University labs and technical schools need a seven-axis bench arm with a parallel gripper. Students program it, carry it between benches and work beside it indoors at 15 to 30 °C. It holds a workpiece in front of a camera for minutes at a time, so full load has to be a steady load, and quietly, without fans. No cable may hang outside the arm where a hand or a part could catch it.

The maker is a small robotics firm. It sells 400 arms a year at a middle price, so cost counts, but not above sound joints. That volume pays for simple moulds and patterns, not for large hardened tools. Each arm is put together by hand, and a technician must be able to change the gripper and the main fuse without opening a joint.

| Need | Target or limit |
|---|---|
| Payload in the fingers | 2 kg, any pose, held without a time limit |
| Reach, shoulder axis to fingertips | at least 550 mm |
| Speed of each arm joint | at least 180 deg/s |
| Base turn | at least 280 deg in all |
| Wrist | pitch ±80 deg with yaw ±25 deg |
| Jaw opening; grip | at least 80 mm; 60 N a finger |
| Repeatability | 0.2 mm |
| Mass with gripper | at most 7.5 kg |
| Footprint | at most 170 mm square |
| Bench | M6 threads at 40 mm pitch |
| Tool face | ISO 9409-1-25-4-M4 |
| Supply and bus | 48 V, 290 W steady, XT30 (2+2) plug, RS-485 |
| Stop button | cuts all drives within 20 ms, without software |
| Power lost | the arm must not drop freely |

**Design reasoning**

## What two kilograms ask of each joint

The worst hold is the arm stretched out level. From shoulder (J2) to elbow (J4) is 190 mm, from there to the wrist 234 mm, and the work sits 163 mm beyond. The payload alone gives 2 × 9.81 × 0.587 = 11.5 N m at J2. The links add about 13 N m, an estimate to be tested.

| Joint | Steady need, estimated | Motor × ratio × 0.92 | Rated / peak |
|---|---|---|---|
| J2 (J1 alike) | 24.4 N m | 0.62 × 44.0 | 25.1 / 60.7 N m |
| J3, J4 (J5 alike) | 14.3 N m | 0.42 × 39.9 | 15.4 / 36.7 N m |
| J6, J7 | 3.9 N m | 0.19 × 29.8 | 5.2 / 15.3 N m |

J1 carries no weight on a level bench and J5 needs little. They take their neighbours' units, which keeps the arm to three motor sizes.

## Steady torque without a fan

Heat sets the motor. I allow 12 kPa of shear in the air gap. A 44 mm bore and a 17 mm stack then give 12,000 × π/2 × 0.044² × 0.017 = 0.62 N m.

| Gearing | At J2 | Verdict |
|---|---|---|
| One planetary stage, 6.6:1 | motor must hold 3.8 N m: a stack of about 105 mm | far too long |
| Strain-wave gear | little play, compact | eight bought sets are too dear at a middle price |
| Two planetary stages, 44:1 | 17 mm stack; case 65 mm across, 73 mm at its screw band, 59 mm long | chosen; has play |

Both stages share one ring gear. The first carries about a sixth of the torque, so at J1 and J2 its planets are 3 mm wide against 7 mm. That leaves 22.2 mm for stack and end turns, which need 21.4 mm.

At 60.7 N m each output roller carries 60.7 / (3 × 0.01575) = 1,285 N. The planets run on caged needles, and a crossed-roller bearing carries each output.

## Shells that are the structure

| Choice | Alternative | Why it loses |
|---|---|---|
| Half shells closed round the actuators | inner frame with covers | a second skin adds mass and width, and the actuator must be threaded in |
| Forks held on both cheeks | link on the output alone | one bearing takes all tilting |
| J6's motor in the forearm | both motors in the wrist | J6's 47 mm unit would stand in the tool fork's swing, whose bridge is 35.5 mm from the axis |

With the upper arm level and the forearm out sideways, the payload twists J2's fork by 2 × 9.81 × 0.41 = 8.0 N m. Output bearing and idler stand 57 mm apart, so each sees about 140 N from it.

J3 and J5 end in a bolted hub, which the next link's halves clamp. J1, J3 and J5 have hard stops 3 deg beyond their ranges.

## Turning the wrist from the forearm

J6 drives the wrist block by a crank and two parallel links, 65 mm between eyes, on 12 mm arms. At 30 deg the effective arm is 10.4 mm, so at peak each link takes 15.3 / (2 × 0.0104) = 740 N, one pulling and one pushing. The pair is reamed together. An eccentric bush in the lower ear takes up their play from outside.

## Jaws that stay parallel

One pinion drives two racks in opposite directions, each on a 9 mm rail in a fixed carriage. Sixty newtons a finger on an 8 mm pitch radius need 2 × 60 × 0.008 / 0.85 = 1.13 N m. The wrist's 5.2 N m unit has plenty, so its driver limits the current. A peak of 120 N at the very tips, 84 mm from the rail, loads a carriage with 10.1 N m against 10.7 N m static. That leaves nothing in hand, since the grip acts 8 mm beside the rack's pitch line and adds about 1 N m about another axis. The driver's peak must come down, or the carriages grow.

## Power and data kept inside the arm

Power and bus run from driver to driver through 5 mm liners in J1, J3, J5 and J7 and through the forks' idle cheeks at J2 and J4. Grommets and beads of silicone keep the twist off the plugs. At J6 the lead swings in a loop of 92 mm, of which the ends of travel need about 83 mm. Beyond J5 a thinner lead is enough (3 A for a second, on 3.5 A contacts), behind its own fuse.

The inlet board in the pedestal holds the main fuse and the stop's transistor switch. Two Hall sensors in each driver read both rotor and output.

## Making 400 a year

| Pieces | Material | Process and what it asks |
|---|---|---|
| Twelve link shells, two fingers | aluminium A356 | investment casting: walls mostly of 2.2 mm and up, finger ribs of 1.8 mm, 0.6 mm of stock on parting faces and seats |
| Base plate, gripper frame | aluminium 6061-T6 | milling: rounded pockets |
| Wrist block | aluminium 7075-T6 | milling from several sides |
| Actuator cases, lids, shields, roll hubs | aluminium 6061-T6 | turning: seats on one axis, few milled features |
| Output carriers, rotor shafts, crank | aluminium 7075-T6 | turning |
| Suns and planets | 16MnCr5 | hobbing, case-hardening |
| Ring gears, floating carriers | 42CrMo4 | turning; shaping, small broaches |
| Links, ear bushes | phosphor bronze | laser cutting; turning |
| Cheek discs | ABS | moulding in a simple tool |
| Seals; grommets | NBR rubber | compression moulding; laser cutting |

Milling the shells from solid would cut most of each block away, and die casting needs the large tools that this volume won't pay for. Motors, bearings, linear guides, magnets and sockets are bought.

## Building it up, and getting back in

1. Each of the seven arm actuators is closed and run on the bench with its outgoing lead.
2. J1 is plugged in, lowered into the pedestal and screwed down from below.
3. Going outward, each link gets its actuator, the plug goes in through a window in case and lid, and the shell is closed.
4. J6, links and wrist are joined in the open, then the forearm closes over them and the eccentric is set.
5. The tool fork is closed on the wrist. The gripper's lid is screwed to its flange as the adapter, and the gripper slides over it.

Five radial screws release the gripper, which draws out on a coil of lead to be unplugged. Its lid stays on the flange, so its driver board is bare while it is off and must be given a cap. The fuse is behind a cover under the base plate, so the arm must come off the bench for it.

## Check against the brief

| Target | Verdict |
|---|---|
| 2 kg, any pose, steady | to be tested: J2 has only 3 % in hand on an estimated load, J3 and J4 8 %; weigh the links, work out the windings' heat at 30 °C, and lengthen the stacks if they fall short |
| Reach 550 mm | met: 190 + 234 + 192 = 616 mm |
| 180 deg/s | missed with anyone near: the controller then allows 250 mm/s, which is 23 deg/s at J2 with the arm stretched out, and the buyer has yet to say if that will do; to be tested with no one near: drives are set for 200 deg/s, 1,470 rpm at J2's motor |
| Base turn 280 deg | met: 312 deg |
| Pitch ±80 with yaw ±25 deg | missed at the ends: ±30 deg of yaw holds only from 55 deg up to 75 deg down, and shrinks to 8 deg at 90 up and 15 deg at 90 down |
| Opening 80 mm | met: 2 × (22 + 23) = 90 mm |
| Grip 60 N | to be tested; torque is ample |
| Repeatability 0.2 mm | missed where nothing loads the gears: J1's play is about 3 mm at full reach |
| Mass 7.5 kg | 6.65 kg estimated; to be weighed |
| Footprint 170 mm | met: 152 mm square |
| Bench threads | met: twelve holes at 40 mm pitch |
| Tool face | pattern met; it is sunk 3 mm in a 36 mm recess, so a wider tool needs a boss: a question for the buyer |
| 48 V, 290 W, plug, bus | plug and bus met; 6 A × 48 V = 288 W to be tested with a larger fuse |
| Stop within 20 ms | to be tested: the switch opens within 10 ms, but the rail's capacitors keep 0.7 J; work out how long the drives run on it, and add a bleed if that passes the 10 ms left |
| No free drop | to be tested: drivers short the windings and damp the fall |
| No hanging cable, no fan | fan met; noise not shown, to be measured at full load; cable missed for a short piece at J6: the loop lies between the upper ear and the wrist, but the lead shows beside the ear where it enters the wrist |
| Gripper and fuse without opening a joint | met for the seven arm joints; the gripper's own drive comes off its lid |
| Middle price | not costed: parts and work at 400 a year to be added up before release |

The weak spots stay open:

- **Play.** At 15.75 mm radius the slow stage has about 0.05 mm in its teeth and 0.02 mm in its needles, and the fast stage adds 0.01 mm: 3 mm at full reach. Gravity holds J2 and J4 against one flank in most poses, but nothing does that for J1. The output encoder sees the play but can't remove it. The controller can come to every point from one side, yet a joint on which nothing drags can still drift across its play.
- **No brakes.** They would lengthen every joint. The arm sinks when power goes, and can fold in the hands that carry it.
- **Main fuse.** It bears 6 A, and 12 A for a second, with nothing to spare. The pedestal's warmth lowers that, so fit a larger one that the 12.5 A supply still opens.
- **Open gaps between shells.** This is an arm for a dry room. Work out which gaps can nip a finger, and close those.
- **Speed near people.** 200 deg/s at J2 alone is 2.15 m/s at the fingertips, J4 and J7 can double that, and such a blow can hurt. So the controller must let no point of the arm pass 250 mm/s (not in the model yet), the reduced speed of ISO 10218-1, unless a safety sensor finds no one near.

To be done next; none of it is in the model that follows, and each point holds up its release:

1. Give J2, J3 and J4 brakes that close without power, as the sinking arm can trap a hand. Work out their room, and their weight on J2.
2. Work out a spring that holds 2 kg in the jaws when the stop takes their current, yet lets a hand open them.
3. Work out how hard the arm strikes at 250 mm/s, and from that whether it must go slower still. Work out also what holds it to that speed if the controller fails. Choose the safety sensor that finds no one near; until it is fitted, the arm keeps to 250 mm/s.
4. Put a friction ring on each output that gravity leaves free, so that it stays on the flank it came to. Work out the ring's drag and room, and test for 0.2 mm.
5. Recut ears and tool fork to allow 25 deg of yaw at 80 deg of pitch, and check their strength.
6. Cover the lead beside the ear with a cap on the wrist block. The ear swings about 1 mm above the lead, so work out a lower path for the lead, or a higher ear, that makes room for the cap.

design.py (build123d, millimetres) builds the pieces and their assembly, and ends with product, the parts list, where each made piece names the folder of its shop programs. Its other words: bodies: what moves as one, the first standing still; joins: how the copies of a body hold; joints: a tree, each at 0 in the pose drawn; stops: copies that meet at the end of a range; loops: pins that close a linkage; couples: gears, screws, belts and cables; cables: drawn only; order: each copy with the way it comes from, and how far; show: about six seconds of the product at work; stands: false if it is held, hung or bolted down; mounted: what a wall, door or bench holds; yearly: how many are made in a year; spec: the ratings, loads, sizes and flows of such a product; drives: what moves each axis; tools: tool points with their payload. Part 1 of 4:

FILE: design.py
"""Seven-axis bench arm with a parallel gripper: cast half shells closed round eight hollow planetary actuators."""

import math
from bisect import bisect
from collections import namedtuple
from functools import cache
from itertools import accumulate
from types import SimpleNamespace as Sizes

from build123d import *


# ---------------------------------------------------------------- fits and screws
PRESS = 0.02  # interference of a ground pin in a reamed hole, on the diameter
FIRM = 0.03  # of a ground shank that stands out of its hole under load
TIGHT = 0.09  # interference of a large turned seat, or over a knurl
SEAL = Sizes(squeeze=0.4, stretch=0.3, wall=0.85, slant=35, edge=2.55)  # squeeze of the rim and stretch of the lip, on the diameter; edge: the depth at which the lip runs
SLIP = 0.04  # clearance of a pilot or a bonded seat, on the diameter
PLAY = 0.15  # clearance of a seat in which screws hold the piece, on the diameter
SLIDE = 0.1  # clearance of a lid in its case, or of a case in a closed seat, on the diameter
NIP = 0.03  # by which a clamped stack is longer than its pocket
SLIT = 0.2  # between the halves of a clamp
LEAD, ROOT = 0.3, 0.15  # lead-in chamfer, and what is left in the corner of a hardened shoulder
PITCH = {2: 0.4, 2.5: 0.45, 3: 0.5, 4: 0.7}
CLEAR = {2: 2.4, 2.5: 2.9, 3: 3.4, 4: 4.5, 6: 8}
CAP_HEAD = {2: 3.8, 2.5: 4.5, 3: 5.5, 4: 7}
SUNK_HEAD = {2: 4.48, 2.5: 5.6, 3: 6.72, 4: 8.96}
COUNTERBORE = {2: 4.3, 2.5: 5, 3: 6, 4: 8}
HEX_KEY = {2: 1.5, 2.5: 2, 3: 2.5, 4: 3}
DOWEL, DOWEL_LENGTH = 3, 8  # clocks each link on its output flange
SMALL_DOWEL = 2.5  # in the elbow fork's thinner wall and the tool fork's bridge

# ---------------------------------------------------------------- actuators
PROUD, LIP, CROSS_WIDTH, CARRIER = 1.5, 3.5, 5, 10  # case front, bearing front, bearing width, carrier thickness
CROSS_POCKET = 4.8  # the outer ring stands out of its pocket, so that the retainer bears on it alone
END_PLAY, SHIM = 0.15, 0.2  # beside each planet, and the spring-steel disc that keeps it off the aluminium
# Off the teeth of a sun or planet, of a ring gear, and of the gripper's racks and pinion: a planet may stand 0.08 off its place in the ring, and the pinion 0.16 between its racks
BACKLASH = Sizes(gear=0.02, ring=0.04, rack=0.06)
TUBE_D, TUBE_WALL, LINER_BORE = 6, 0.25, 5  # the cable tube turns with the output
TUBE_BUSH = Sizes(outside=8, length=6)  # in the rotor shaft, it steadies the tube's free end
SUN_BORE = 6.3
SUN_SHANK = Sizes(pilot_length=5, length=9.5)  # the pilot stays under the teeth's roots; the knurl lies beyond the bearing, where the rotor shaft is thick
SPLINE_DEPTH = 0.6  # modules under the middle of the tooth, in the floating carrier
NEEDLE, NEEDLE_PLAY = 1, 0.02  # the planets run on caged needles round hardened rollers
LOCK = Sizes(pitch=0.5, over=1, wall=1.2, notch=3, notch_depth=0.6)  # the ring that clamps the stack in a one-piece case; over: its thread above the ring gear's seat
ROTOR_BEARING = Sizes(name="6701", bore=12, outside=18, width=4, grams=3)
SHIELD_BORE, SHIELD_BOSS, SHIELD_LIP, WAVE = 16.2, 22, 1, 0.5
BOARD_ROOM = 1.5  # under the driver board
POLES = 20  # of each motor and of its encoder ring
ROTOR_MAGNET, OUTPUT_MAGNET = Sizes(d=15, width=1.5), Sizes(d=9, width=2)
SENSOR_CIRCLE = 8  # radius at which the two Hall sensors face each other, under the board
CASE_SCREW_DEPTH = 13  # the radial holes by which a link holds the case
BOARD_SCREW, BOARD_THICK = 2, 1.2
NOTCH_CORNER = 2.1  # of the plug's window in a lid
BOARD_BORE = 12
GUIDE = Sizes(relief=0.3, bore=10, spigot=1, edge=0.5)  # the still bush over the tube's end, and its hollow for the output's magnet
BOARD_SCREW_ANGLES = (90, 210, 330)
PHASE_ANGLES = (-10, 30, 70)
PHASE_PAD = 2  # the round pad of a phase lead, over its hole in the rear shield

# Frame 60 is shared by the 6010 and the 6014 units; frame 50 serves the wrist and the gripper.
FRAME_60 = dict(frame="60", flange=40, cross=51, collar=44, seal=48, bolts=15, bolt=4, pin=6, module=0.5, sun_pilot=8.8, sun_knurl=8.5, spider_d=42, stator=58, turns=2.2, shield=1.8,
                rear=48, ledge=51.5, case_end=57.3, length=59, lid_wall=1.5, skirt=53, board=52, board_screws=23, phases=21, phase_hole=4, hatch=34, lid_screw=2.5, lid_screws=range(0, 360, 60), lid_screw_at=2.4, case_screw=3,
                idler=Sizes(name="6705", bore=25, outside=32, width=4, grams=7), stub_bore=21, cross_grams=27, liner=5.5,
                window=20, rim_socket=22.5, out_angle=30)  # the first socket's mouth lies at the board's rim, behind the window; the second faces the axis from that angle
FRAME_50 = dict(frame="50", flange=30, cross=41, collar=34, seal=38, bolts=11, bolt=3, pin=4, module=0.4, sun_pilot=8.2, sun_knurl=8, spider_d=31, stator=45, turns=1.6, shield=1.5,
                rear=38.3, ledge=41.1, case_end=46.5, length=47, lid_wall=1.2, skirt=41, board=40, board_screws=17.2, phases=17, phase_hole=3.5, hatch=18, lid_screw=2, lid_screws=range(90, 360, 120), lid_screw_at=2, case_screw=2.5,
                idler=Sizes(name="6704", bore=20, outside=27, width=4, grams=6), stub_bore=17, cross_grams=21, liner=0,
                window=13, rim_socket=17.5, out_angle=3)


def actuator(name, d, stack, sun, planet, shift, face, ring_d, rated, peak, grams, fast_face=None, split=False, **more):
    """One size of actuator: an inner-rotor motor and two planetary stages of like teeth in one ring gear. rated, peak: the motor's torque in N m; shift: modules added to the sun and taken off planet and ring;
    fast_face: of the first stage, where it is the narrower; split: a case in two pieces."""
    a = Sizes(name=name, d=d, stack=stack, sun=sun, planet=planet, ring=sun + 2 * planet, shift=shift, face=face, ring_d=ring_d, torques=(rated, peak), grams=grams, split=split, **more)
    a.stage = 1 + a.ring / sun
    a.ratio = a.stage**2
    a.rated, a.peak = (round(t * a.ratio * GEAR_EFFICIENCY, 1) for t in a.torques)
    a.orbit = a.module * (sun + planet) / 2
    a.sun_tip, a.planet_tip = a.module * (sun + 2 + 2 * shift), a.module * (planet + 2 - 2 * shift)
    a.faces = {"slow": face, "fast": fast_face or face}
    a.rollers = {"slow": CARRIER + face, "fast": a.spider + a.faces["fast"]}  # each is pressed flush with its carrier's front
    a.slow = CARRIER + SHIM + END_PLAY  # front of the slow planets
    a.mid = a.slow + face + END_PLAY  # front of the floating carrier
    a.fast = a.mid + a.spider + END_PLAY  # front of the fast planets
    a.wall = a.fast + a.faces["fast"] + END_PLAY + SHIM  # front of the front shield
    a.lock = a.wall + a.shield  # its back
    a.core = (a.lock + a.rear - stack) / 2  # front of the stator's stack
    a.front_bearing = a.wall + SHIELD_LIP
    a.rear_bearing = a.rear - ROTOR_BEARING.width - WAVE  # the wave washer lies behind it
    a.spigot = a.stator + 1  # the bore that takes rear shield and lid
    a.thread = ring_d + LOCK.over
    a.shield_bore = ring_d if split else a.thread - LOCK.pitch  # the ring gear passes through it
    a.lid_screw_depth = a.ledge + a.lid_screw_at
    a.floor = a.ledge - BOARD_ROOM  # of the rear shield, and the end of the rotor shaft
    a.tube = a.ledge + BOARD_THICK - GUIDE.relief  # the turning tube ends inside the board's bore
    return a


# The motors' rated torques hold without a pause and without a fan: 12 kPa of shear in the air gap, and 35 kPa at the most at the peak.
# gap: the stator's bore; yoke: the rotor's; coils: over the end turns; spider: the floating carrier's thickness. The names are the units' types, and don't give the stack.
GEAR_EFFICIENCY = 0.92
LARGE = actuator("6010", 65, stack=17, gap=44, yoke=37, coils=54, sun=19, planet=44, shift=0.6, face=7, fast_face=3, spider=3, ring_d=57.5, rated=0.62, peak=1.5, grams=(143, 49), split=True, **FRAME_60)  # 44.0 : 1
MEDIUM = actuator("6014", 63, stack=14, gap=40, yoke=33, coils=52, sun=19, planet=41, shift=0.6, face=5, spider=4, ring_d=54, rated=0.42, peak=1, grams=(148, 36), **FRAME_60)  # 39.9 : 1
SMALL = actuator("5010", 49, stack=10, gap=32, yoke=26, coils=40, sun=22, planet=38, shift=0.6, face=4, spider=3, ring_d=42, rated=0.19, peak=0.56, grams=(62, 17), **FRAME_50)  # 29.8 : 1
UNITS = {a.name: a for a in (LARGE, MEDIUM, SMALL)}
FRAMES = {a.frame: a for a in (LARGE, SMALL)}

# The band of lugs at which the two cases of the 6010 unit are screwed together
BAND = Sizes(d=67, top=19.5, joint=24, bottom=27, wing_d=73, wing_angle=84, screw=2, screws=8, circle=33.5, lug=2.5, seat=22, seam=11, flute=6)
NOSE = Sizes(d=60, length=5, play=0.2)  # of the 6010's motor case: it reaches into the gear case and grips the ring gear's end
RECESS = Sizes(d=53, depth=1.9)  # round the output, in the front of the 6010's case
CASE_PIN = Sizes(depth=6.5, angle=270, length=3)  # the dowel that places J2 in its drum
CASE_COLLAR = Sizes(d=65, front=4, depth=6.5)  # the shoulder on which a 6014 unit stops
# The six lugs at which the gripper's case is screwed to the frame
GRIP_LUGS = Sizes(count=6, circle=26.6, r=2.8, top=14, seat=7, screw=2)
GRIP_LID_SCREWS = range(30, 239, 52)  # all on the far side
GRIP_WINDOW = Sizes(width=15, depth=38.8, height=5.5)  # the rear shield shuts the motor's room off behind it
GRIP_BEVEL = 0.9  # round the top of the drum
STUB = {"60": 6, "50": 8}  # how far the idler stub stands behind the lid
BASE_LID = Sizes(extra=5, circle=23.5, screw=4, first=12, way=6)
# The tool flange is ISO 9409-1-25-4-M4, sunk in the end of the tool fork; the gripper's lid is its adapter
FLANGE = Sizes(circle=12.5, screw=4, pin=4, pilot=16, pilot_depth=3, bore=12, recess=36, sunk=3.5, rim=0.3)

# ---------------------------------------------------------------- axes and pose
SHOULDER_HEIGHT = 138
UPPER_ARM, ELBOW_FORWARD = 189, 22.5  # J2 to J4, along the arm and across it
FORK_OFFSET, FORK_LENGTH = 59, 114  # J4 to the J5 seam, across the forearm and along it
FOREARM = 112  # J5 seam to the wrist, where J5, J6 and J7 cross
LEAN, ELBOW_BEND, WRIST_BEND = 47, 120.5, 75.5

# Each link has a frame with z along it and x across the arm.
SHOULDER = Pos(0, 0, SHOULDER_HEIGHT)
UPPER = SHOULDER * Rot(-LEAN, 0, 0)
FORK = UPPER * Pos(0, -ELBOW_FORWARD, UPPER_ARM) * Rot(ELBOW_BEND, 0, 0)
FORE = FORK * Pos(0, FORK_OFFSET, FORK_LENGTH)
WRIST = FORE * Pos(0, 0, FOREARM)
TOOL = WRIST * Rot(WRIST_BEND, 0, 0)

# The output face of each actuator along its axis, in the frame of the link that holds it
J1_FACE, J2_FACE, J3_FACE, J4_FACE, J5_FACE, J6_FACE, J7_FACE, GRIP_FACE = 87.5, 30, 110.5, 31, FORK_LENGTH, -22.5, -25.2, 95
J1_CLOCK, J4_CLOCK, J7_CLOCK = 228, 20, -60
J6_MOTOR = 47  # J6's motor stands in the forearm and turns the wrist through two parallel links

# ---------------------------------------------------------------- end stops of the roll joints
ROLL_RANGE, OVERRUN = {"J1": 156, "J3": 110, "J5": 130}, 3  # each way from the middle, and from there to the stop
J1_MIDDLE = -90
NECK_RIB = Sizes(r=31.5, angle=80, half=10.5)  # it meets a lug on J1's case
CASE_LUG = Sizes(r=31.9, height=3.3, angle=NECK_RIB.angle + J1_MIDDLE + 180 - J1_CLOCK, half=180 - ROLL_RANGE["J1"] - OVERRUN - NECK_RIB.half)
HUB_LUG = Sizes(r=30, top=2.5, width=14)  # it meets the heads of two screws in the case of J3 or J5
STOP_SCREW = Sizes(m=3, length=5, circle=28.6)

# ---------------------------------------------------------------- base
PLATE = Sizes(side=152, corner=15, thick=9, pitch=40, hole=8, edge=0.5)
PEDESTAL = Sizes(d=78, seam=25, top=38, fillet=4, room=37, floor=6.5, screws=35.7, screw=3)
CLAMP = Sizes(slit=1.5, circle=36, grip=3, screw=3, thread=6.5)  # the pedestal ring is slit at the back and drawn shut round J1
INLET_BOARD = Sizes(d=36, relief=(24, 34, 6.5), under=3, screws=15.2, socket=(0, -5.5, 90), wires=11, pitch=3.9)  # fuse, stop switch and surge clamp, on the floor of the pedestal's room
INLET = Sizes(width=17, height=8, length=11, floor=14.5, way=16.2)  # the supply's socket at the back of the pedestal
STOP_SOCKET = Sizes(width=8, length=7, pitch=2)  # beside it, for the stop button's loop
FUSE_HATCH = Sizes(hole=20, d=38.5, thick=1.5, recess=1.6, screws=16, angle=22, screw=2)  # in the plate's underside
LEAD_WAY = Sizes(angle=J1_CLOCK - 90, floor=16, end=30.5)  # from J1's window into the pedestal's room

# ---------------------------------------------------------------- harness
# The heavy lead runs as far as J5, with two AWG 20 cores to each pole; the thin one goes on from there, with one of AWG 24. The twisted RS-485 pair is drawn as one core
# r: of the bundle; low: its height over a board at a socket; throat, roll: the bore and the rounding of its guide; mouth: of the socket that faces the axis; hole: of its grommet
HEAVY = Sizes(guide="Large cable guide", grommet="Grommet", core=1.3, finishes=["red plastic"] * 2 + ["black rubber"] * 2 + ["grey plastic"], r=1.8, low=1.8, bend=5.2, throat=4, roll=3.3, mouth=13.5, hole=3.1)
THIN = Sizes(guide="Small cable guide", grommet="Small grommet", core=1, finishes=["black rubber"] * 3, r=1.1, low=1.15, bend=4.1, throat=3, roll=2.8, mouth=10.5, hole=1.9)
WAY = 8  # width of the harness's ways in the castings
GROMMET = Sizes(height=5, thick=4, slit=0.5, corner=0.5)  # bonded into one of them, it squeezes the bundle where a twisting length ends
STUB_GROMMET = Sizes(depth=60, thick=2)  # in the stubs of J2 and J4, it keeps the twist off the plug
SLOT = Sizes(wall=2, grommet=22, level=26.5, fall=4, knee=43, end=50)  # the harness's way through an idle cheek: its floor under the face, and places from the axis
# The grommet's seat in that way: a round mouth, its place from the axis, and the gap between two shoulders; the grommet's path from there: along the slot, then (toward the axis, out of the cheek)
GROMMET_SEAT = Sizes(mouth=9.5, mouth_at=19.5, gap=6, slide=5, slant=(5, 10))
LOOP = [(0, 0), (-11, 0), (-11, 11), (3, 11), (13, 0)]  # the slack under an idle cheek's disc: along the harness's slot and across it
SERVICE_LOOP = Sizes(r=15.5, z=21.3, angles=range(20, -161, -45))  # under J1, which lifts 70 off the plate on it
WRIST_LOOP = Sizes(x=7, behind=16, r=8, end=45, deck=25, ahead=14.5, slant=30)  # it turns back over J6's lid, from a grommet there to one on the wrist block's deck, close to J6's axis
TOOL_COIL = Sizes(quarters=12, pitch=4)  # in the flange's bore; the gripper draws 45 off its adapter on it

# ---------------------------------------------------------------- shells
WALL, RIB = 2.2, 2.2
STOCK = 0.6  # left on the castings' parting faces and seats
DRUM = Sizes(d=83.4, near=26.5, far=-28, bevel=3.5, neck=48, neck_room=41, flange=6, room=76.4, screws=(18.5, -2.5, -23.5), screw_y=36.2, seat=9.5, pocket=7, pocket_floor=13,
             ribs=((14.5, 26.5), (-6.5, 1.5), (-28, -19.5)), way=10)
HUB = Sizes(d=48, bore=39, floor=5, length=14, pin_at=9, hole=18)  # the lead's plug passes the hole
DISC = Sizes(d=43.6, thick=1.4, height=2.5, wall=1.5, room=40.6, play=0.3)

# A row is a section across a limb: its two ends (y, z) in the middle plane, its half width, and how full it is (2 an ellipse, 6 nearly square).
UPPER_ROWS = [(-40, 0, 40, 0, 45.5, 4.2), (-39.8, 5, 39.8, 5, 45.5, 4.1), (-38.8, 12, 38.8, 12, 45.5, 3.85), (-36.5, 22, 36.5, 22, 45.3, 3.3), (-34.5, 34, 34.5, 34, 44.3, 2.55), (-35, 46, 35, 46, 42.3, 2.2),
              (-37, 62, 37, 62, 40.5, 2.1), (-38, 82, 38, 82, 39.5, 2.05), (-38, 105, 38, 105, 38, 2)]
FORK_ROWS = [(0, 35, 0, -35, 40.6, 7.5), (10, 34, 12, -34, 40.6, 6.3), (17, 34, 34, -26.5, 40, 4.3), (21, 37, 61, -13, 39, 2.9), (23, 42, 84.5, 10.5, 38, 2.5),
             (22, 54, 96, 44, 37, 2.1), (22, 78, 96.5, 76, 37, 2), (22, 96, 96, 96, 37, 2), (22.5, 112.5, 95.5, 112.5, 36.5, 2)]
FOREARM_ROWS = [(-35.7, 0, 35.7, 0, 36, 2), (-35.7, 25, 35.7, 25, 36, 2.15), (-35.5, 60, 35.5, 60, 36, 2.2), (-35, 88, 35, 88, 36, 2.2), (-34.6, 126, 34.6, 126, 36, 2.2)]
TOOL_ROWS = [(-31, 0, 31, 0, 35.5, 3.8), (-30, 10, 30, 10, 35.5, 3.6), (-26.5, 24, 26.5, 24, 34.6, 3.3), (-23.5, 36, 23.5, 36, 33.3, 3), (-22.5, 44, 22.5, 44, 31.6, 2.9)]
TOOL_BEVEL = (-20.5, 47.5, 20.5, 47.5, 28.5, 2.9)
# The elbow's neck, in front of its seam and behind it: height, half width, depth, fullness.
NECK_ROWS = [(107, 37.5, 37.5, 2), (116, 36.5, 36, 2), (130, 31.5, 30.5, 2), (143, 26.5, 26.5, 2.1), (154, 24.7, 32, 2.6), (164, 24.6, 44, 3.6), (175, 24.6, 52, 4), (185, 24.6, 53, 4)]
NECK_CAP_ROWS = [(107, 37.5, 37.5, 2), (116, 36.5, 37.3, 2.3), (130, 31.5, 37, 2.9), (143, 26.5, 37, 3.9), (154, 24.7, 36.5, 5), (164, 24.6, 35.5, 5), (174, 24.6, 31, 5), (181, 24.6, 22, 5), (185, 24.6, 12, 5)]

# Forks: cheek is the inner face, face the flat round the disc, web the floor under the screw heads; posts take the screws that join the halves, and two dowels
# beside the first seat, pins from its axis, locate them; harness: the x of its loop under the disc, and its corners beyond the grommet as (x, distance from the axis).
# sweep: diameter and half width of the hollow under the tool fork's bridge, through which the ears' tips pass.
UPPER_FORK = Sizes(name="upper", rows=UPPER_ROWS, unit=LARGE, output=J2_FACE, cheek=28.5, face=44.5, web=36, way=90, posts=[(-14.5, 46), (14.5, 46)], roll=(0, J3_FACE), seats=((90, J3_FACE - CASE_COLLAR.depth - 0.5), (57, 62)), pins=34.7, dowel=DOWEL,
                   harness=(-40, [(-35.2, 41)]))
ELBOW_FORK = Sizes(name="elbow", rows=FORK_ROWS, unit=MEDIUM, output=J4_FACE, cheek=27.5, face=40, web=36.5, way=35, posts=[(30, 36), (68, 8), (84, 42)], roll=(FORK_OFFSET, J5_FACE),
                   seats=((94, 106), (61, 66)), pins=34.2, dowel=SMALL_DOWEL, harness=(-36.6, [(-31.6, 40), (-30, 50)]))
TOOL_FORK = Sizes(name="tool", unit=SMALL, output=-J7_FACE, cheek=24.2, bridge=35.5, corner=5, web=30, posts=[(-16, 40), (16, 40)], pin=(10.5, 39.5), sweep=(75, 9.5))
THROAT = Sizes(r=43.2, lip=(28, 47.5), root=(21, 36), edge=48, corner=10)
FORK_THROAT = Sizes(r=36, underside=20, lip=6, heel=[(36, 2), (58, -4), (70, -28)])
POST, POST_SEAT = 9, 6  # the bosses of the cross screws, and the metal under their heads
RIM_NOTCH = Sizes(depth=5.5, tooth=24)  # at the J5 seam a tooth stands on either side
NECK = Sizes(notch=4.5, tooth=42, drum=69, half=25, cradle=(114, 124.5), posts=[(28.3, 119), (17, 147)], slit_end=138, way=-7, front_notch=-21)
SLEEVE = Sizes(seam=5, ear=30.4, ear_r=12.5, ear_root=((13, 85, 1.5), (17, 87, 2)), mouth=(79, 84), corner=7, cradle=(3, 14), socket=55, socket_top=-4, posts=[(12.5, 19), (27.5, 71)], slit_end=60)
BLOCK = Sizes(d=60, half=23.5, ridge=32, ridge_angle=-35, step=-12, step_d=55, step_angles=(-26, 34), deck=26.5, deck_from=-6, trunnion=6, collar=9.4,
              lip=46.4, holes=((-10.5, -23), (-10.5, 25), (21.8, -4), (21.8, 25)), hole=2)
EAR_BUSH = Sizes(bore=8, outside=12, width=2.7, end_play=0.1)  # greased bronze
# The lower ear's bush is eccentric. Turned from outside, it moves the wrist 0.3 to or from J6's motor until the links have no play, and a set screw in the ear's tip locks it
ECCENTRIC = Sizes(outside=14, throw=0.3, slot=3, slot_depth=0.8, access=11, screw=2, screw_length=5, screw_y=-32.5)
# One link pulls and the other pushes, with 250 N at J6's rated torque and 740 N at its peak. They are reamed as a pair
LINK = Sizes(arm=12, pin=4, width=6.8, thick=2.5, top=-27.5, play=0.2, running=0.03, waist=1.1, eye=8, blend=6, lead=0.15)
LINK_FOOT, CRANK_FOOT = Sizes(d=9, length=2.7), Sizes(d=6, length=3.8)  # of the pins: wide in the block's thin wall, slim and deep near the crank's rim
CRANK_BORE = 6
SOCKET_SCREWS = Sizes(angles=(210, 270), access=6)  # round J6's motor; the first is reached through the forearm's far wall
J6_RANGE, J6_CLOCK = 30, 30

# ---------------------------------------------------------------- gripper, in the tool's frame
FRAME = Sizes(top=88, plate=95, bottom=118, r=29.5, half_x=18, half_y=33, corner=3, gap=26, arch=3, pilot=SMALL.d + SLIDE)
# SRS9M guides: 10.7 N m static, against 3.3 at the rated grip, 6.6 at the peak and 10.1 with the peak at the very tips
RAIL = Sizes(length=77, tail=-39.5, width=9, height=5.5, sunk=3.3, pitch=20, z=108, block=30.8, block_width=20, block_height=8, total=10, holes=(10, 15), thread=2.8)
RACK = Sizes(module=0.8, teeth=20, tail=-37.5, gaps=(-28, 26))  # the uncut tail stops the jaw on the pinion before the rail leaves its balls
PINION = Sizes(flange=33.5, thick=4, hex=8, pilot=7.8, skirt=37, skirt_end=2.5)  # the hub's skirt centres it on the output collar, and ends short of the carriages
JAW_ARM = Sizes(front=31.3, back=38.3, end=-6.7, corner=1.5, screw_x=33.8, screws=(-3.3, 3.3), screw=3)  # the end of the rack, turned in to carry the finger
FOOT = Sizes(lip=1.5, lip_end=5, relief=0.5, thread=8, solid=10.5)  # a finger's lip bears on the arm's front, and its relief clears the other rack
FINGER = Sizes(grip=22, pad=4, plate=3.5, half=14.5, spine=7, tip_half=4.5, step=138, knee=152, taper=163, tip=192, foot=6, foot_half=15.5, rib=1.8, corner=0.8, blend=6)
JAW_OPEN = 23
GUIDE_EFFICIENCY = 0.85
GRIP_FORCE = (60, 120)  # N at each finger, rated and peak, as the driver limits the current

# ---------------------------------------------------------------- features
X, Y, Z = Vector(1, 0, 0), Vector(0, 1, 0), Vector(0, 0, 1)
Bore = namedtuple("Bore", "kind at along d depth thread sink", defaults=(0, 0))  # kind: drill, flat (a counterbore), ream or tap


def polar(r, angle, z=0):
    return Vector(r * math.cos(math.radians(angle)), r * math.sin(math.radians(angle)), z)


def around(count, first=0):
    return [first + 360 * k / count for k in range(count)]


def tapped(at, along, m, thread, through=False):
    """A tapped hole; a blind one is drilled two pitches deeper than its thread."""
    return Bore("tap", Vector(at), Vector(along), m, thread + (1 if through else 2 * PITCH[m]), thread + through)


def plain(at, along, d, depth, kind="drill", sink=0):
    return Bore(kind, Vector(at), Vector(along), d, depth, 0, sink)


def sunk_screw(at, along, m, depth):
    return plain(at, along, CLEAR[m], depth, sink=SUNK_HEAD[m] + 0.2)


def cutter(h):
    """What the tools take out of a hole."""
    r, core = h.d / 2, (h.d - PITCH[h.d] if h.kind == "tap" else h.d) / 2
    mouth = [(0, -0.6), (h.sink / 2, -0.6), (h.sink / 2, 0), (r, h.sink / 2 - r)] if h.sink else [(0, -0.6), (r, -0.6)]
    wall = [(r, h.thread), (core, h.thread), (core, h.depth)] if 0 < h.thread < h.depth else [(r, h.depth)]
    tip = (0, h.depth + (0 if h.kind == "flat" else 0.6 * core))
    outline = Face(Wire.make_polygon([(x, 0, z) for x, z in (*mouth, *wall, tip)]))
    return Solid.revolve(outline, 360, Axis.Z).moved(Plane(h.at, z_dir=h.along).location)


def drill(holes):
    for kind in ("flat", "drill", "ream", "tap"):
        if some := [cutter(h) for h in holes if h.kind == kind]:
            add(some, mode=Mode.SUBTRACT)


def chamfered(corners):
    """A half section from its corners (r, z) or (r, z, chamfer)."""
    points = []
    for before, (r, z, *size), after in zip(corners[-1:] + corners, corners, corners[1:] + corners[:1]):
        for other in (before, after) if size else ():
            f = size[0] / math.dist(other[:2], (r, z))
            points.append((r + (other[0] - r) * f, z + (other[1] - z) * f))
        points += [] if size else [(r, z)]
    return points


def deep(*corners):
    """A half section from (diameter, depth, chamfer) corners; depth runs toward -z."""
    return chamfered([(d / 2, -depth, *size) for d, depth, *size in corners])


def turn(section, mode=Mode.ADD, axis=Axis.Z):
    """Revolves a half section of (r, along) points about Z or X."""
    points = [(r, 0, s) if axis == Axis.Z else (s, r, 0) for r, s in section]
    revolve(Face(Wire.make_polygon(points)), axis, mode=mode)


def rod(d, start, end):
    start, end = Vector(start), Vector(end)
    return Solid.make_cylinder(d / 2, (end - start).length, Plane(start, z_dir=end - start))


def brick(x0, x1, y0, y1, z0, z1):
    return Solid.make_box(abs(x1 - x0), abs(y1 - y0), abs(z1 - z0), Plane((min(x0, x1), min(y0, y1), min(z0, z1))))


def ring_section(bore, outside, front, back, edge=0):
    size = (edge,) if edge else ()
    return deep((bore, front, *size), (outside, front, *size), (outside, back, *size), (bore, back, *size))


def turned_piece(section, holes=()):
    with BuildPart() as piece:
        turn(section)
        drill(holes)
    return piece.part


def led_seat(d, floor, out, depth):
    """A round seat, from its floor out to a mouth with a lead-in."""
    r = d / 2
    outline = Face(Wire.make_polygon([(x, 0, z) for x, z in ((0, 0), (r, 0), (r, depth - LEAD), (r + LEAD + 0.3, depth + 0.3), (0, depth + 0.3))]))
    return Solid.revolve(outline, 360, Axis.Z).moved(Plane(Vector(floor), z_dir=out).location)


def sector(r, angle, half, bottom, top):
    """A slice of a disc about the axis z."""
    return Solid.make_cylinder(r, top - bottom, Plane((0, 0, bottom), x_dir=polar(1, angle - half)), 2 * half)


def flanks(module, teeth, addendum, dedendum, thicker, shift=0, phase=0):
    """Six points for each involute tooth of 20 degrees: root, middle and tip of both flanks."""
    pitch, angle = module * teeth / 2, math.radians(20)
    base, middle = pitch * math.cos(angle), pitch + shift * module
    thick = module * (math.pi / 2 + 2 * shift * math.tan(angle)) + thicker
    involute = lambda r: math.tan(t := math.acos(min(base / r, 1))) - t
    half = lambda r: math.degrees(thick / (2 * pitch) + involute(pitch) - involute(r))
    radii = (middle - dedendum * module, middle, middle + addendum * module)
    return [[polar(r, a + way * half(r)) for way in (-1, 1) for r in radii[::-way]] for a in around(teeth, phase)]


def toothed(teeth):
    edges = []
    for t, following in zip(teeth, teeth[1:] + teeth[:1]):
        edges += [Edge.make_three_point_arc(*t[:3]), Edge.make_line(t[2], t[3]), Edge.make_three_point_arc(*t[3:]), Edge.make_line(t[5], following[0])]
    return Face(Wire(edges))


def spur(module, teeth, shift=0, backlash=BACKLASH.gear):
    return toothed(flanks(module, teeth, 1, 1.2, -backlash, shift))


# ---------------------------------------------------------------- actuator pieces, each about the axis z with the output face at z = 0
def bearing_pocket(a):
    """From the ring gear's seat to the seal's."""
    seat, floor = a.cross + SLIP / 2, LIP + CROSS_POCKET
    ledge = (a.ring_d - seat) / 2  # where it is narrow, all of it is the lead-in
    return [(a.ring_d, floor), (seat, floor, LEAD) if ledge > 2 * LEAD else (seat, floor - ledge), (seat, LIP), (a.seal, LIP)]


def motor_bore(a, edge=0.4):
    return [(a.d, a.case_end, edge), (a.spigot, a.case_end, LEAD), (a.spigot, a.rear), (a.stator, a.rear, LEAD), (a.stator, a.core)]


def lock_thread(a):
    """Its two ends in the case."""
    return a.core, a.lock - LOCK.pitch


def case_section(a, threaded=True, edge=0.4):
    """Not threaded, it is the case as it is bored."""
    c, (start, end) = CASE_COLLAR, lock_thread(a)
    collar = [(a.d, c.front), (c.d, c.front, LEAD), (c.d, c.depth), (a.d, c.depth)] if a is MEDIUM else []
    thread = [(a.thread, start), (a.thread, end), (a.shield_bore, end)] if threaded else [(a.thread, start), (a.shield_bore, start - LOCK.pitch / 2)]
    return deep((a.seal, PROUD, LEAD), (a.d, PROUD, 0.5), *collar, *motor_bore(a, edge), *thread, (a.shield_bore, a.wall - LEAD), (a.ring_d, a.wall - 2 * LEAD), *bearing_pocket(a))


def lid_screw_angles(a, kind):
    return GRIP_LID_SCREWS if kind == "tool" else a.lid_screws


def lid_screw_seats(a, kind="plain"):
    return [sunk_screw(polar(a.d / 2, t, -a.lid_screw_depth), -polar(1, t), a.lid_screw, (a.d - a.spigot) / 2 + 1) for t in lid_screw_angles(a, kind)]


def stop_screws(joint):
    """Their seats on the case's front. In the middle of the range the hub's lug lies along the case's x."""
    beside = math.degrees(math.asin((HUB_LUG.width + CAP_HEAD[STOP_SCREW.m]) / 2 / STOP_SCREW.circle))
    return [polar(STOP_SCREW.circle, way * (ROLL_RANGE[joint] + OVERRUN + beside), -PROUD) for way in (1, -1)]


def case_holes(a):
    stops = [tapped(p, -Z, STOP_SCREW.m, STOP_SCREW.length + 0.8) for joint in ("J3", "J5") for p in stop_screws(joint)] if a is MEDIUM else []
    return [tapped(polar(a.d / 2, t, -CASE_SCREW_DEPTH), -polar(1, t), a.case_screw, (a.d - a.ring_d) / 2, True) for t in around(6, 30)] + lid_screw_seats(a) + stops


def window(a):
    """The notch by which the plug enters behind the board, on the -y side."""
    return brick(-a.window / 2, a.window / 2, -a.d, -a.skirt / 2 + 5, -a.ledge, -a.length - 1)


def make_case(a):
    with BuildPart() as case:
        turn(case_section(a))
        add(window(a), mode=Mode.SUBTRACT)
        drill(case_holes(a))
    return case.part


def band_outline():
    """The band seen along the axis: a ring, two wings and a lug at each screw."""
    with BuildSketch(mode=Mode.PRIVATE) as band:
        Circle(BAND.wing_d / 2)
        with PolarLocations(0, 2):
            Polygon((0, 0), polar(BAND.wing_d, BAND.wing_angle / 2), polar(BAND.wing_d, 180 - BAND.wing_angle / 2), align=None, mode=Mode.SUBTRACT)
        Circle(BAND.d / 2)
        with PolarLocations(BAND.circle, BAND.screws, 180 / BAND.screws):
            Circle(BAND.lug)
        fillet([v for v in band.vertices() if abs(math.hypot(v.X, v.Y) - BAND.d / 2) < 0.01], 1.6)
    return band.sketch


def band_screws(depth):
    return [polar(BAND.circle, t, -depth) for t in around(BAND.screws, 180 / BAND.screws)]


def gear_case_section():
    """With a full rim on its front, of which the stop's lug is left."""
    a, rim, socket, floor = LARGE, PROUD - CASE_LUG.height, NOSE.d + NOSE.play, BAND.joint - NOSE.length - NOSE.play
    return deep((a.seal, RECESS.depth, LEAD), (RECESS.d, RECESS.depth), (RECESS.d, rim), (2 * CASE_LUG.r, rim), (2 * CASE_LUG.r, PROUD), (a.d, PROUD + a.d / 2 - CASE_LUG.r), (a.d, BAND.top),
                (BAND.wing_d, BAND.top), (BAND.wing_d, BAND.joint), (socket, BAND.joint, LEAD), (socket, floor), (a.ring_d, floor, LEAD), *bearing_pocket(a))


def beside_case_lug(past):
    """What is cut off that rim, to so far past it."""
    return sector(CASE_LUG.r + past, CASE_LUG.angle + 180, 180 - CASE_LUG.half, -PROUD, CASE_LUG.height).cut(shaft(RECESS.d - 2 * past, -PROUD, CASE_LUG.height))


def gear_case_holes():
    pin = plain(polar(LARGE.d / 2, CASE_PIN.angle, -CASE_PIN.depth), -polar(1, CASE_PIN.angle), DOWEL + 0.05, CASE_PIN.length + 1, "ream")
    return [pin, *(plain(p, Z, CLEAR[BAND.screw], BAND.joint - BAND.seat + 1) for p in band_screws(BAND.joint))]


def flutes():
    """Centres of the round notches in which the band's screws stand."""
    return [polar(BAND.circle + (BAND.flute - COUNTERBORE[BAND.screw]) / 2, t) for t in around(BAND.screws, 180 / BAND.screws)]


def make_gear_case():
    with BuildPart() as case:
        turn(gear_case_section())
        turn(ring_section(LARGE.d - 0.6, BAND.d, BAND.seam - 0.5, BAND.seam + 0.5), Mode.SUBTRACT)
        add(beside_case_lug(1), mode=Mode.SUBTRACT)
        extrude(band_outline(), amount=BAND.joint, both=True, mode=Mode.INTERSECT)
        with BuildSketch(Plane.XY.offset(-BAND.seam)), PolarLocations(flutes()[0].length + 3, BAND.screws, 180 / BAND.screws):
            SlotCenterToCenter(6, BAND.flute)
        extrude(amount=BAND.seam - BAND.seat, mode=Mode.SUBTRACT)
        drill(gear_case_holes())
    return case.part


def motor_case_section():
    """The ring gear's knurl centres and keys it to the gear case, and its shoulder clamps the front shield."""
    a, band, shoulder, front = LARGE, BAND.wing_d, LARGE.coils + 1, BAND.joint - NOSE.length
    return deep((a.ring_d, front, LEAD), (NOSE.d, front, LEAD), (NOSE.d, BAND.joint), (band, BAND.joint), (band, BAND.bottom + 1), (a.d, BAND.bottom + 1), *motor_bore(a),
                (shoulder, a.core, LEAD), (shoulder, a.lock), (a.ring_d, a.lock))


def motor_case_holes():
    return [tapped(p, -Z, BAND.screw, BAND.bottom + 1 - BAND.joint, True) for p in band_screws(BAND.joint)] + lid_screw_seats(LARGE)


def make_motor_case():
    with BuildPart() as case:
        turn(motor_case_section())
        extrude(band_outline(), amount=-LARGE.length, mode=Mode.INTERSECT)
        add(window(LARGE), mode=Mode.SUBTRACT)
        drill(motor_case_holes())
    return case.part


def grip_lugs(depth):
    return [polar(GRIP_LUGS.circle, t, -depth) for t in around(GRIP_LUGS.count, 30)]


def grip_lug_outline():
    with BuildSketch(mode=Mode.PRIVATE) as lugs:
        Circle(SMALL.d / 2)
        with PolarLocations(GRIP_LUGS.circle - 2, GRIP_LUGS.count, 30):
            SlotCenterToCenter(4, 2 * GRIP_LUGS.r)
        fillet([v for v in lugs.vertices() if abs(math.hypot(v.X, v.Y) - SMALL.d / 2) < 0.01], 2.1)
    return lugs.sketch


def gripper_case_section():
    """The 5010 case with a ring for the lugs."""
    a, ring, plain_case = SMALL, 2 * (GRIP_LUGS.circle + GRIP_LUGS.r) + 0.4, case_section(SMALL, False, GRIP_BEVEL)
    return plain_case[:4] + deep((a.d, GRIP_LUGS.seat), (ring, GRIP_LUGS.seat), (ring, GRIP_LUGS.top), (a.d, GRIP_LUGS.top)) + plain_case[4:]


def gripper_case_holes():
    return [tapped(p, -Z, GRIP_LUGS.screw, GRIP_LUGS.top - GRIP_LUGS.seat, True) for p in grip_lugs(GRIP_LUGS.seat)] + lid_screw_seats(SMALL, "tool")


def gripper_window():
    """The plug window near the top of the drum, in the plane x, depth."""
    return Pos(0, -GRIP_WINDOW.depth - GRIP_WINDOW.height / 2) * RectangleRounded(GRIP_WINDOW.width, GRIP_WINDOW.height, 1.1)


def make_gripper_case():
    window_outline, lugs = gripper_window(), grip_lug_outline()
    with BuildPart() as case:
        turn(case_section(SMALL, edge=GRIP_BEVEL))
        with BuildSketch(Plane.XY.offset(-GRIP_LUGS.seat)):
            add(lugs)
            Circle(SMALL.d / 2 - 1, mode=Mode.SUBTRACT)
        extrude(amount=GRIP_LUGS.seat - GRIP_LUGS.top)
        extrude(Plane.XZ * window_outline, amount=SMALL.d, mode=Mode.SUBTRACT)
        drill(gripper_case_holes())
    return case.part


def carrier_section(a):
    seat = a.flange + PRESS / 2
    return deep((TUBE_D + SLIP, 0, LEAD), (seat, 0, LEAD), (seat, LIP + CROSS_WIDTH), (a.flange + 3, LIP + CROSS_WIDTH), (a.flange + 3, CARRIER, LEAD), (TUBE_D + SLIP, CARRIER, LEAD))


def bolt_circle(a, z=0):
    return [polar(a.bolts, t, z) for t in around(6, 30)]


def dowel_place(a, z=0):
    return polar(a.bolts, 180, z)


def roller_holes(a, back, thick):
    return [plain(polar(a.orbit, t, -back), Z, a.pin - PRESS, thick + 1, "ream", a.pin + 2 * LEAD) for t in around(3)]


def carrier_holes(a):
    """No open hole lets the grease out: frame 60 has a screw in every thread, and those of frame 50 are blind."""
    threads = [tapped(p, -Z, a.bolt, CARRIER, True) if a.frame == "60" else tapped(p, -Z, a.bolt, CARRIER - 3) for p in bolt_circle(a)]
    return [*threads, plain(dowel_place(a), -Z, DOWEL - PRESS, 6, "ream"), *roller_holes(a, CARRIER, CARRIER)]


def make_output_carrier(a):
    return turned_piece(carrier_section(a), carrier_holes(a))


def collar_section(a):
    """The link's bolts press it on the output bearing's inner ring; it is the link's pilot and the seal's track."""
    return ring_section(a.flange + SLIP, a.collar - SLIP, 0, LIP + NIP, LEAD)


def make_output_collar(a):
    return turned_piece(collar_section(a))


def retainer_section(a):
    """It presses the output bearing's outer ring, and is backed by ring gear and front shield; in the 6010 it is faced to suit."""
    return ring_section(a.cross - 4, a.ring_d - SLIP, LIP + CROSS_WIDTH - NIP, CARRIER)


def make_bearing_retainer(a):
    return turned_piece(retainer_section(a))


def lock_ring_section(a):
    bore, back = a.thread - 2 * LOCK.wall, a.core - 0.2
    return deep((bore, a.lock), (a.thread, a.lock, LEAD), (a.thread, back), (bore, back))


def lock_notches(a):
    """For the key."""
    return brick(-a.d / 2 - 3, a.d / 2 + 3, -LOCK.notch / 2, LOCK.notch / 2, 0.2 - a.core + LOCK.notch_depth, -a.core - 1)


def make_lock_ring(a):
    with BuildPart() as ring:
        turn(lock_ring_section(a))
        add(lock_notches(a), mode=Mode.SUBTRACT)
    return ring.part


def shim_outline(a, pinned):
    """The pinned one lies on the output carrier, round the rollers; the other is bonded to the front shield."""
    with BuildSketch(mode=Mode.PRIVATE) as outline:
        Circle(a.flange / 2 + 1)
        Circle((SUN_BORE if pinned else SHIELD_BORE) / 2, mode=Mode.SUBTRACT)
        if pinned:
            with PolarLocations(a.orbit, 3):
                Circle(a.pin / 2 + 0.1, mode=Mode.SUBTRACT)
    return outline.sketch


def make_shim(a, pinned):
    outline = shim_outline(a, pinned)
    with BuildPart() as shim:
        extrude(outline, amount=SHIM)
    return shim.part


def ring_teeth(a):
    """A planet with a gap toward the sun has one toward the ring too, unless its teeth are odd in number."""
    return flanks(a.module, a.ring, 1.25, 0.9, BACKLASH.ring, -a.shift, 0 if a.planet % 2 else 180 / a.ring)


def ring_section_blank(a):
    bore, seat = a.module * (a.ring - 1.8 - 2 * a.shift), a.ring_d + TIGHT
    return deep((bore, CARRIER), (seat, CARRIER, LEAD), (seat, a.wall, LEAD), (bore, a.wall))


def make_ring_gear(a):
    with BuildPart() as ring:
        turn(ring_section_blank(a))
        extrude(toothed(ring_teeth(a)), amount=a.length, dir=-Z, mode=Mode.SUBTRACT)
    return ring.part


def gear(a, teeth, shift, section, front, back):
    """A turned blank with teeth from one depth to the other."""
    with BuildPart() as wheel:
        turn(section)
        with BuildSketch(Plane.XY.offset(-front)):
            Circle(a.module * (teeth + 4) / 2)
            add(spur(a.module, teeth, shift), mode=Mode.SUBTRACT)
        extrude(amount=front - back, mode=Mode.SUBTRACT)
    return wheel.part


def planet_bore(a):
    return a.pin + 2 * NEEDLE + NEEDLE_PLAY

def planet_section(a, stage="slow", stock=0):
    return ring_section(planet_bore(a) - 2 * stock, a.planet_tip, 0, a.faces[stage], LEAD)


def make_planet(a, stage="slow"):
    return gear(a, a.planet, -a.shift, planet_section(a, stage), 0, a.faces[stage])


def fast_sun_section(a, stock=0):
    """A ground pilot centres it in the rotor shaft, and a straight knurl carries the torque."""
    s, tip = SUN_SHANK, a.sun_tip
    pilot, knurl, middle, end = a.sun_pilot - PRESS / 2 + 2 * stock, a.sun_knurl + TIGHT, a.wall + s.pilot_length, a.wall + s.length
    return deep((SUN_BORE, a.fast), (tip, a.fast), (tip, a.wall), (pilot, a.wall), (pilot, middle - 0.5), (knurl, middle - 0.2), (knurl, end, LEAD), (SUN_BORE, end))


def make_fast_sun(a):
    return gear(a, a.sun, a.shift, fast_sun_section(a), a.fast, a.wall)


def slow_sun_section(a):
    return ring_section(SUN_BORE, a.sun_tip, a.slow, a.mid + a.spider)


def make_slow_sun(a):
    """Its rear end is bonded into the floating carrier as a spline."""
    return gear(a, a.sun, a.shift, slow_sun_section(a), a.slow, a.mid + a.spider)


def spline_teeth(a):
    """With room for what hardening does to the sun's flanks and tips."""
    return flanks(a.module, a.sun, 1 + SLIP / a.module, SPLINE_DEPTH, SLIP, a.shift)


def spider_section(a):
    """A closed disc: both rows of planets and their cages run against it."""
    bore = a.module * (a.sun + 2 * (a.shift - SPLINE_DEPTH))
    return deep((bore, a.mid), (a.spider_d, a.mid, LEAD), (a.spider_d, a.mid + a.spider, LEAD), (bore, a.mid + a.spider))


def spider_holes(a):
    return roller_holes(a, a.mid + a.spider, a.spider)


def make_floating_carrier(a):
    with BuildPart() as carrier:
        turn(spider_section(a))
        extrude(toothed(spline_teeth(a)), amount=a.length, dir=-Z, mode=Mode.SUBTRACT)
        drill(spider_holes(a))
    return carrier.part


def front_shield_section(a):
    b, rim = ROTOR_BEARING, a.shield_bore - SLIP
    end = a.front_bearing + b.width
    return deep((SHIELD_BORE, a.wall), (rim, a.wall, LEAD), (rim, a.lock), (SHIELD_BOSS, a.lock), (SHIELD_BOSS, end, LEAD), (b.outside + SLIP, end, LEAD), (b.outside + SLIP, a.front_bearing),
                (SHIELD_BORE, a.front_bearing))


def make_front_shield(a):
    return turned_piece(front_shield_section(a))


def rear_shield_section(a):
    b, rim, recess = ROTOR_BEARING, a.spigot - SLIP, 2 * a.board_screws - 5
    return deep((SHIELD_BORE, a.rear), (b.outside + SLIP, a.rear), (b.outside + SLIP, a.rear_bearing, LEAD), (SHIELD_BOSS, a.rear_bearing, LEAD), (SHIELD_BOSS, a.rear), (rim, a.rear, LEAD), (rim, a.ledge),
                (recess, a.ledge), (recess, a.floor), (SHIELD_BORE, a.floor))


def rear_shield_holes(a):
    return [*(tapped(polar(a.board_screws, t, -a.ledge), Z, BOARD_SCREW, a.ledge - a.rear, True) for t in BOARD_SCREW_ANGLES),
            *(plain(polar(a.phases, t, -a.ledge), Z, a.phase_hole, a.ledge - a.rear + 1) for t in PHASE_ANGLES)]


def make_rear_shield(a):
    return turned_piece(rear_shield_section(a), rear_shield_holes(a))


def rotor_shaft_section(a):
    b, middle = ROTOR_BEARING, a.core + a.stack / 2
    journal, shoulder, web, seat = b.bore + PRESS / 2, b.bore + 1.6, a.yoke - SLIP, a.front_bearing + b.width
    s, half, end = SUN_SHANK, min(3, a.rear_bearing - middle - 0.5), a.floor
    ledge = [(d, a.wall + s.length + 0.5) for d in (TUBE_BUSH.outside, a.sun_knurl)] if a.sun_knurl > TUBE_BUSH.outside else []
    bore = [(TUBE_BUSH.outside, end, LEAD), *ledge, (a.sun_knurl, a.wall + s.pilot_length + 0.3), (a.sun_pilot, a.wall + s.pilot_length), (a.sun_pilot, a.wall, LEAD)]
    return deep(*bore, (journal, a.wall, LEAD), (journal, seat), (shoulder, seat), (shoulder, middle - half), (web, middle - half, LEAD), (web, middle + half, LEAD), (shoulder, middle + half),
                (shoulder, a.rear_bearing), (journal, a.rear_bearing), (journal, end, LEAD))


def make_rotor_shaft(a):
    return turned_piece(rotor_shaft_section(a))


def make_cable_tube(a):
    return turned_piece(ring_section(TUBE_D - 2 * TUBE_WALL, TUBE_D, 0, a.tube))


def lid_section(a, kind):
    """kind: plain, with a hatch for the lead; idler, with the stub of a fork's free cheek; base, thick and tapped; tool, a thick plate that is screwed to the tool flange."""
    rim, floor, b = a.spigot - (SLIP if kind == "tool" else SLIDE), a.length - a.lid_wall, a.idler
    skirt = [(a.skirt, floor), (a.skirt, a.ledge), (rim, a.ledge, LEAD)]
    if kind == "idler":
        end, seat = a.length + STUB[a.frame], b.bore - SLIP / 2
        return deep(*skirt, (rim, a.length, 0.5), (b.bore + 2, a.length), (b.bore + 2, end - b.width), (seat, end - b.width), (seat, end, LEAD), (a.stub_bore, end, 0.5), (a.stub_bore, floor, 0.5))
    if kind == "tool":
        t, back, face = FLANGE, a.length + FLANGE.rim, a.length + FLANGE.sunk
        boss, pilot, end = t.recess - 2 * PLAY, t.pilot - SLIP, face + t.pilot_depth - 0.5
        return deep(*skirt, (rim, a.case_end), (a.d - 2 * GRIP_BEVEL, a.case_end), (a.d - 2 * GRIP_BEVEL, back, 0.6), (boss, back), (boss, face, LEAD), (pilot, face), (pilot, end, LEAD), (t.bore, end, 0.5), (t.bore, floor, 0.5))
    end = a.length + (BASE_LID.extra if kind == "base" else 0)
    return deep(*skirt, (rim, end, 0.5), (a.hatch, end, LEAD), (a.hatch, floor, LEAD))


def flange_screws(z):
    return [polar(FLANGE.circle, t, z) for t in around(4, 45)]


def lid_holes(a, kind):
    holes = [tapped(polar(a.spigot / 2, t, -a.lid_screw_depth), -polar(1, t), a.lid_screw, (a.spigot - a.skirt) / 2, True) for t in lid_screw_angles(a, kind)]
    if kind == "base":
        holes += [tapped(polar(BASE_LID.circle, t, -a.length - BASE_LID.extra), Z, BASE_LID.screw, BASE_LID.extra + a.lid_wall, True) for t in around(6, BASE_LID.first)]
    if kind == "tool":
        floor, thick = a.lid_wall - a.length, a.lid_wall + FLANGE.sunk + 1
        holes += [*(sunk_screw(p, -Z, FLANGE.screw, thick) for p in flange_screws(floor)), plain((0, -FLANGE.circle, floor), -Z, FLANGE.pin - PRESS, thick, "ream")]
    return holes


def lid_notch(a, width, depth):
    with BuildSketch(mode=Mode.PRIVATE) as plan, Locations((0, 1 - a.rim_socket)):
        RectangleRounded(width, a.d / 2 - a.rim_socket + 6, NOTCH_CORNER, align=(Align.CENTER, Align.MAX))
    return Solid.extrude(plan.sketch.faces()[0].moved(Pos(0, 0, -depth)), Z * (depth - a.ledge + 1))


def lid_notches(a, kind):
    """In front of the first socket. A thin lid is cut through, so that the plug is seen and pushed home from behind; the base lid only lets the lead down."""
    skirt, back = lid_notch(a, a.window, a.length - a.lid_wall), a.length + 0.3
    return {"tool": [skirt], "base": [skirt, lid_notch(a, BASE_LID.way, back + BASE_LID.extra)]}.get(kind, [lid_notch(a, a.window, back)])


def make_lid(a, kind):
    notches = lid_notches(a, kind)
    with BuildPart() as lid:
        turn(lid_section(a, kind))
        add(notches, mode=Mode.SUBTRACT)
        drill(lid_holes(a, kind))
    return lid.part


def make_cable_guide(lead):
    """Half a ring that stands on the driver board. The lead bends round it and is centred by it, clear of the turning tube."""
    with BuildPart() as guide:
        with BuildSketch(Plane.XZ) as section:
            with Locations((lead.throat / 2 + lead.roll, 0)):
                Circle(lead.roll)
            split(bisect_by=Plane.XZ, keep=Keep.BOTTOM)
            Rectangle(GUIDE.bore, 2 * GUIDE.relief, mode=Mode.SUBTRACT)
            fillet(section.vertices().sort_by(Axis.X)[0], GUIDE.edge)
        revolve(axis=Axis.Z)
        turn(deep((GUIDE.bore, 0), (BOARD_BORE - SLIDE, 0), (BOARD_BORE - SLIDE, GUIDE.spigot, LEAD), (GUIDE.bore, GUIDE.spigot)))
    return guide.part


def seal_section(a):
    """The rim is squeezed into the case; the lip slants in toward the grease, and its edge is bent aside by the collar with about 0.1 N a mm."""
    s, slant = SEAL, math.radians(SEAL.slant)
    edge, rim = a.collar - SLIP - s.stretch, a.seal + s.squeeze
    root, heel = rim - 2 * s.wall, (edge + 2 * s.wall * math.sin(slant), s.edge + s.wall * math.cos(slant))
    return deep((edge, s.edge), (edge + 2 * (s.edge - PROUD) / math.tan(slant), PROUD), (rim, PROUD), (rim, LIP), (root, LIP), (root, heel[1] - (root - heel[0]) / 2 * math.tan(slant)), heel)


def make_lip_seal(a):
    return turned_piece(seal_section(a))


def make_driver_board(a):
    """The bare board; its parts face the lid, at +z of the board."""
    with BuildPart() as board:
        with BuildSketch():
            Circle(a.board / 2)
            Circle(BOARD_BORE / 2, mode=Mode.SUBTRACT)
            with Locations(*[polar(a.board_screws, 180 - t) for t in BOARD_SCREW_ANGLES]):
                Circle(1.1, mode=Mode.SUBTRACT)
        extrude(amount=BOARD_THICK)
    return board.part


# ---------------------------------------------------------------- bought parts
def make_stator(a):
    # Wound teeth in a laminated ring; the end turns are potted to size, and drawn as plain rings
    with BuildPart() as stator:
        turn(ring_section(a.gap, a.stator - SLIP, a.core, a.core + a.stack))
        turn(ring_section(a.gap + 1, a.coils, a.core - a.turns, a.core + a.stack + a.turns, 0.5))
    return stator.part


def make_rotor(a):
    return turned_piece(ring_section(a.yoke, a.gap - 1, a.core, a.core + a.stack))


def make_race(b, outer):
    # One ring of a bearing, standing on z = 0; balls, rollers and seals are left out
    middle = (b.bore + b.outside) / 2 - 0.2
    return turned_piece(ring_section(middle + 0.1, b.outside, -b.width, 0, 0.2) if outer else ring_section(b.bore, middle, -b.width, 0, 0.2))


def make_needle_set(a, stage="slow"):
    # Needles and cage are drawn as one ring
    return make_washer(a.pin + NEEDLE_PLAY, a.pin + 2 * NEEDLE, a.faces[stage] - 0.2)


def make_liner(a):
    """Nylon sleeving in which the harness twists."""
    return turned_piece(ring_section(LINER_BORE, TUBE_D - 2 * TUBE_WALL - SLIP, -a.liner, a.tube))


def make_wave_washer():
    # Drawn flat at its fitted height; free, its three waves stand 1.5 high and press the rotor's bearings with 20 N
    return make_washer(15.5, ROTOR_BEARING.outside - 0.2, WAVE)


def make_lock_washer():
    # Drawn pressed flat, without its serrations; free, it stands 0.6 high
    return make_washer(LOCK_WASHER.bore, LOCK_WASHER.outside, LOCK_WASHER.thick)


def make_set_screw(m, length):
    """ISO 4026."""
    with BuildPart() as screw:
        turn(deep((0, 0), (m, 0), (m, length, 0.12 * m), (0, length)))
        with BuildSketch():
            RegularPolygon(0.225 * m, 6, major_radius=False)
        extrude(amount=-0.75 * m, mode=Mode.SUBTRACT)
    return screw.part


def make_washer(bore, outside, width):
    return turned_piece(ring_section(bore, outside, -width, 0))


def make_pin(d, length):
    return turned_piece(deep((0, 0), (d, 0, LEAD), (d, -length, LEAD), (0, -length)))


def make_screw(m, length, sunk=False):
    """ISO 4762, or ISO 10642 if sunk."""
    head = [(0, 0), (SUNK_HEAD[m], 0), (m, (SUNK_HEAD[m] - m) / 2)] if sunk else [(0, -m), (CAP_HEAD[m], -m, m / 10), (CAP_HEAD[m], 0), (m, 0)]
    with BuildPart() as screw:
        turn(deep(*head, (m, length, 0.12 * m), (0, length)))
        with BuildSketch(Plane.XY.offset(0 if sunk else m)):
            RegularPolygon(HEX_KEY[m] * (0.8 if sunk else 1) / 2, 6, major_radius=False)
        extrude(amount=-(0.35 if sunk else 0.55) * m, mode=Mode.SUBTRACT)
    return screw.part


# ---------------------------------------------------------------- lofted skins
Casting = namedtuple("Casting", "outer open room")  # the skin, what is open beside it, and the room inside it


def arch(a, b, crest, n):
    """Half a section from a over the crest to b, left open along its chord."""
    turns = [k * math.pi / 400 for k in range(401)]
    fine = [(a + b) / 2 + (a - b) / 2 * math.copysign(abs(math.cos(t)) ** (2 / n), math.cos(t)) + crest * (math.sin(t) ** (2 / n) * (0 < k < 400)) for k, t in enumerate(turns)]
    run = [0, *accumulate((q - p).length for p, q in zip(fine, fine[1:]))]
    spots = [(bisect(run, s := run[-1] * k / 14) - 1, s) for k in range(1, 14)]
    points = [a, *(fine[i] + (fine[i + 1] - fine[i]) * ((s - run[i]) / (run[i + 1] - run[i])) for i, s in spots), b]
    return Edge.make_spline(points, [crest.normalized() * (way * run[-1] / 14) for way in (1, -1)], parameters=list(range(15)), scale=False)


def closed(edge):
    return Wire([edge, Edge.make_line(edge @ 1, edge @ 0)])


def even(rows, count=28):
    """Rows at even steps, on curves that pass through the given ones and never overshoot them."""
    steps = [math.dist(a[:-1], b[:-1]) for a, b in zip(rows, rows[1:])]
    rates = [[(v - u) / h for u, v in zip(a, b)] for a, b, h in zip(rows, rows[1:], steps)]
    slopes = [rates[0], *([2 * p * q / (p + q) if p * q > 0 else 0 for p, q in zip(a, b)] for a, b in zip(rates, rates[1:])), rates[-1]]
    out = []
    for i in range(count):
        s, k = i * sum(steps) / (count - 1), 0
        while k < len(steps) - 1 and s > steps[k]:
            s, k = s - steps[k], k + 1
        t, h = s / steps[k], steps[k]
        out.append([(1 + 2 * t) * (1 - t) ** 2 * a + t * (1 - t) ** 2 * h * p + t * t * (3 - 2 * t) * b + t * t * (t - 1) * h * q for a, b, p, q in zip(rows[k], rows[k + 1], slopes[k], slopes[k + 1])])
    return out


def side_arch(row, side, wall=0, past=STOCK):
    y0, z0, y1, z1, w, n = row
    a, b = Vector(-side * past, y0, z0), Vector(-side * past, y1, z1)
    inward = (b - a).normalized() * wall
    return arch(a + inward, b - inward, X * (side * (w - wall + past)), n)


def limb(rows, side, wall=0, past=STOCK):
    """The half of a limb on that side of the middle plane; with a wall, its room, which runs out past the last row."""
    if wall:
        y0, z0, y1, z1, w, n = rows[-1]
        rows = [*rows[:-1], (y0, z0 + 1, y1, z1 + 1, w, n)]
    return Solid.make_loft([closed(side_arch(r, side, wall, past)) for r in even(rows)])


def fork_body(rows, side, wall=0):
    """A limb whose first row lies across the joint's axis, and is turned about it into a round cheek."""
    past = STOCK + bool(wall)
    quarter = side_arch(rows[0], side, wall, past).trim(0, 0.5)
    hub = Vector(-side * past, 0, 0)
    profile = Face(Wire([quarter, Edge.make_line(quarter @ 1, hub), Edge.make_line(hub, quarter @ 0)]))
    return limb(rows, side, wall, past).fuse(Solid.revolve(profile, 180, Axis.X))


def neck_body(rows, side, wall=0):
    """The elbow's neck in front of its seam (side -1) or behind it."""
    past, first = STOCK + bool(wall), rows[0]
    rows = [(first[0] - bool(wall), *first[1:]), *rows[1:]]
    return Solid.make_loft([closed(arch(Vector(wall - w, -side * past, z), Vector(w - wall, -side * past, z), Y * (side * (depth - wall + past)), n)) for z, w, depth, n in even(rows)])


def across(outline, x0, x1):
    """An outline of (y, z) drawn out along x."""
    return Solid.extrude((Plane.YZ.offset(x0) * outline).faces()[0], X * (x1 - x0))


def upright(outline, y0, y1):
    """An outline of (x, z) drawn out along y."""
    return Solid.extrude((Plane.XZ.offset(-y0) * outline).faces()[0], Y * (y1 - y0))


def barrel(d, x0, x1, y=0, z=0):
    return rod(d, (x0, y, z), (x1, y, z))


def shaft(d, z0, z1, y=0):
    return rod(d, (0, y, z0), (0, y, z1))


def post(d, y0, y1, x, z):
    return rod(d, (x, y0, z), (x, y1, z))


def whole(shape):
    """The largest solid that a cut leaves."""
    return max(shape.solids(), key=lambda s: s.volume)


def cross_screw(at, along, near):
    """The holes of an M3 screw that joins two halves: tapped in the near one, counterbored in the other. along: the way the screw points."""
    at, along = Vector(at), Vector(along)
    if near:
        return [tapped(at, along, 3, 8)]
    return [plain(at - along * 50, along, COUNTERBORE[3], 50 - POST_SEAT, "flat"), plain(at, -along, CLEAR[3], POST_SEAT + 1)]
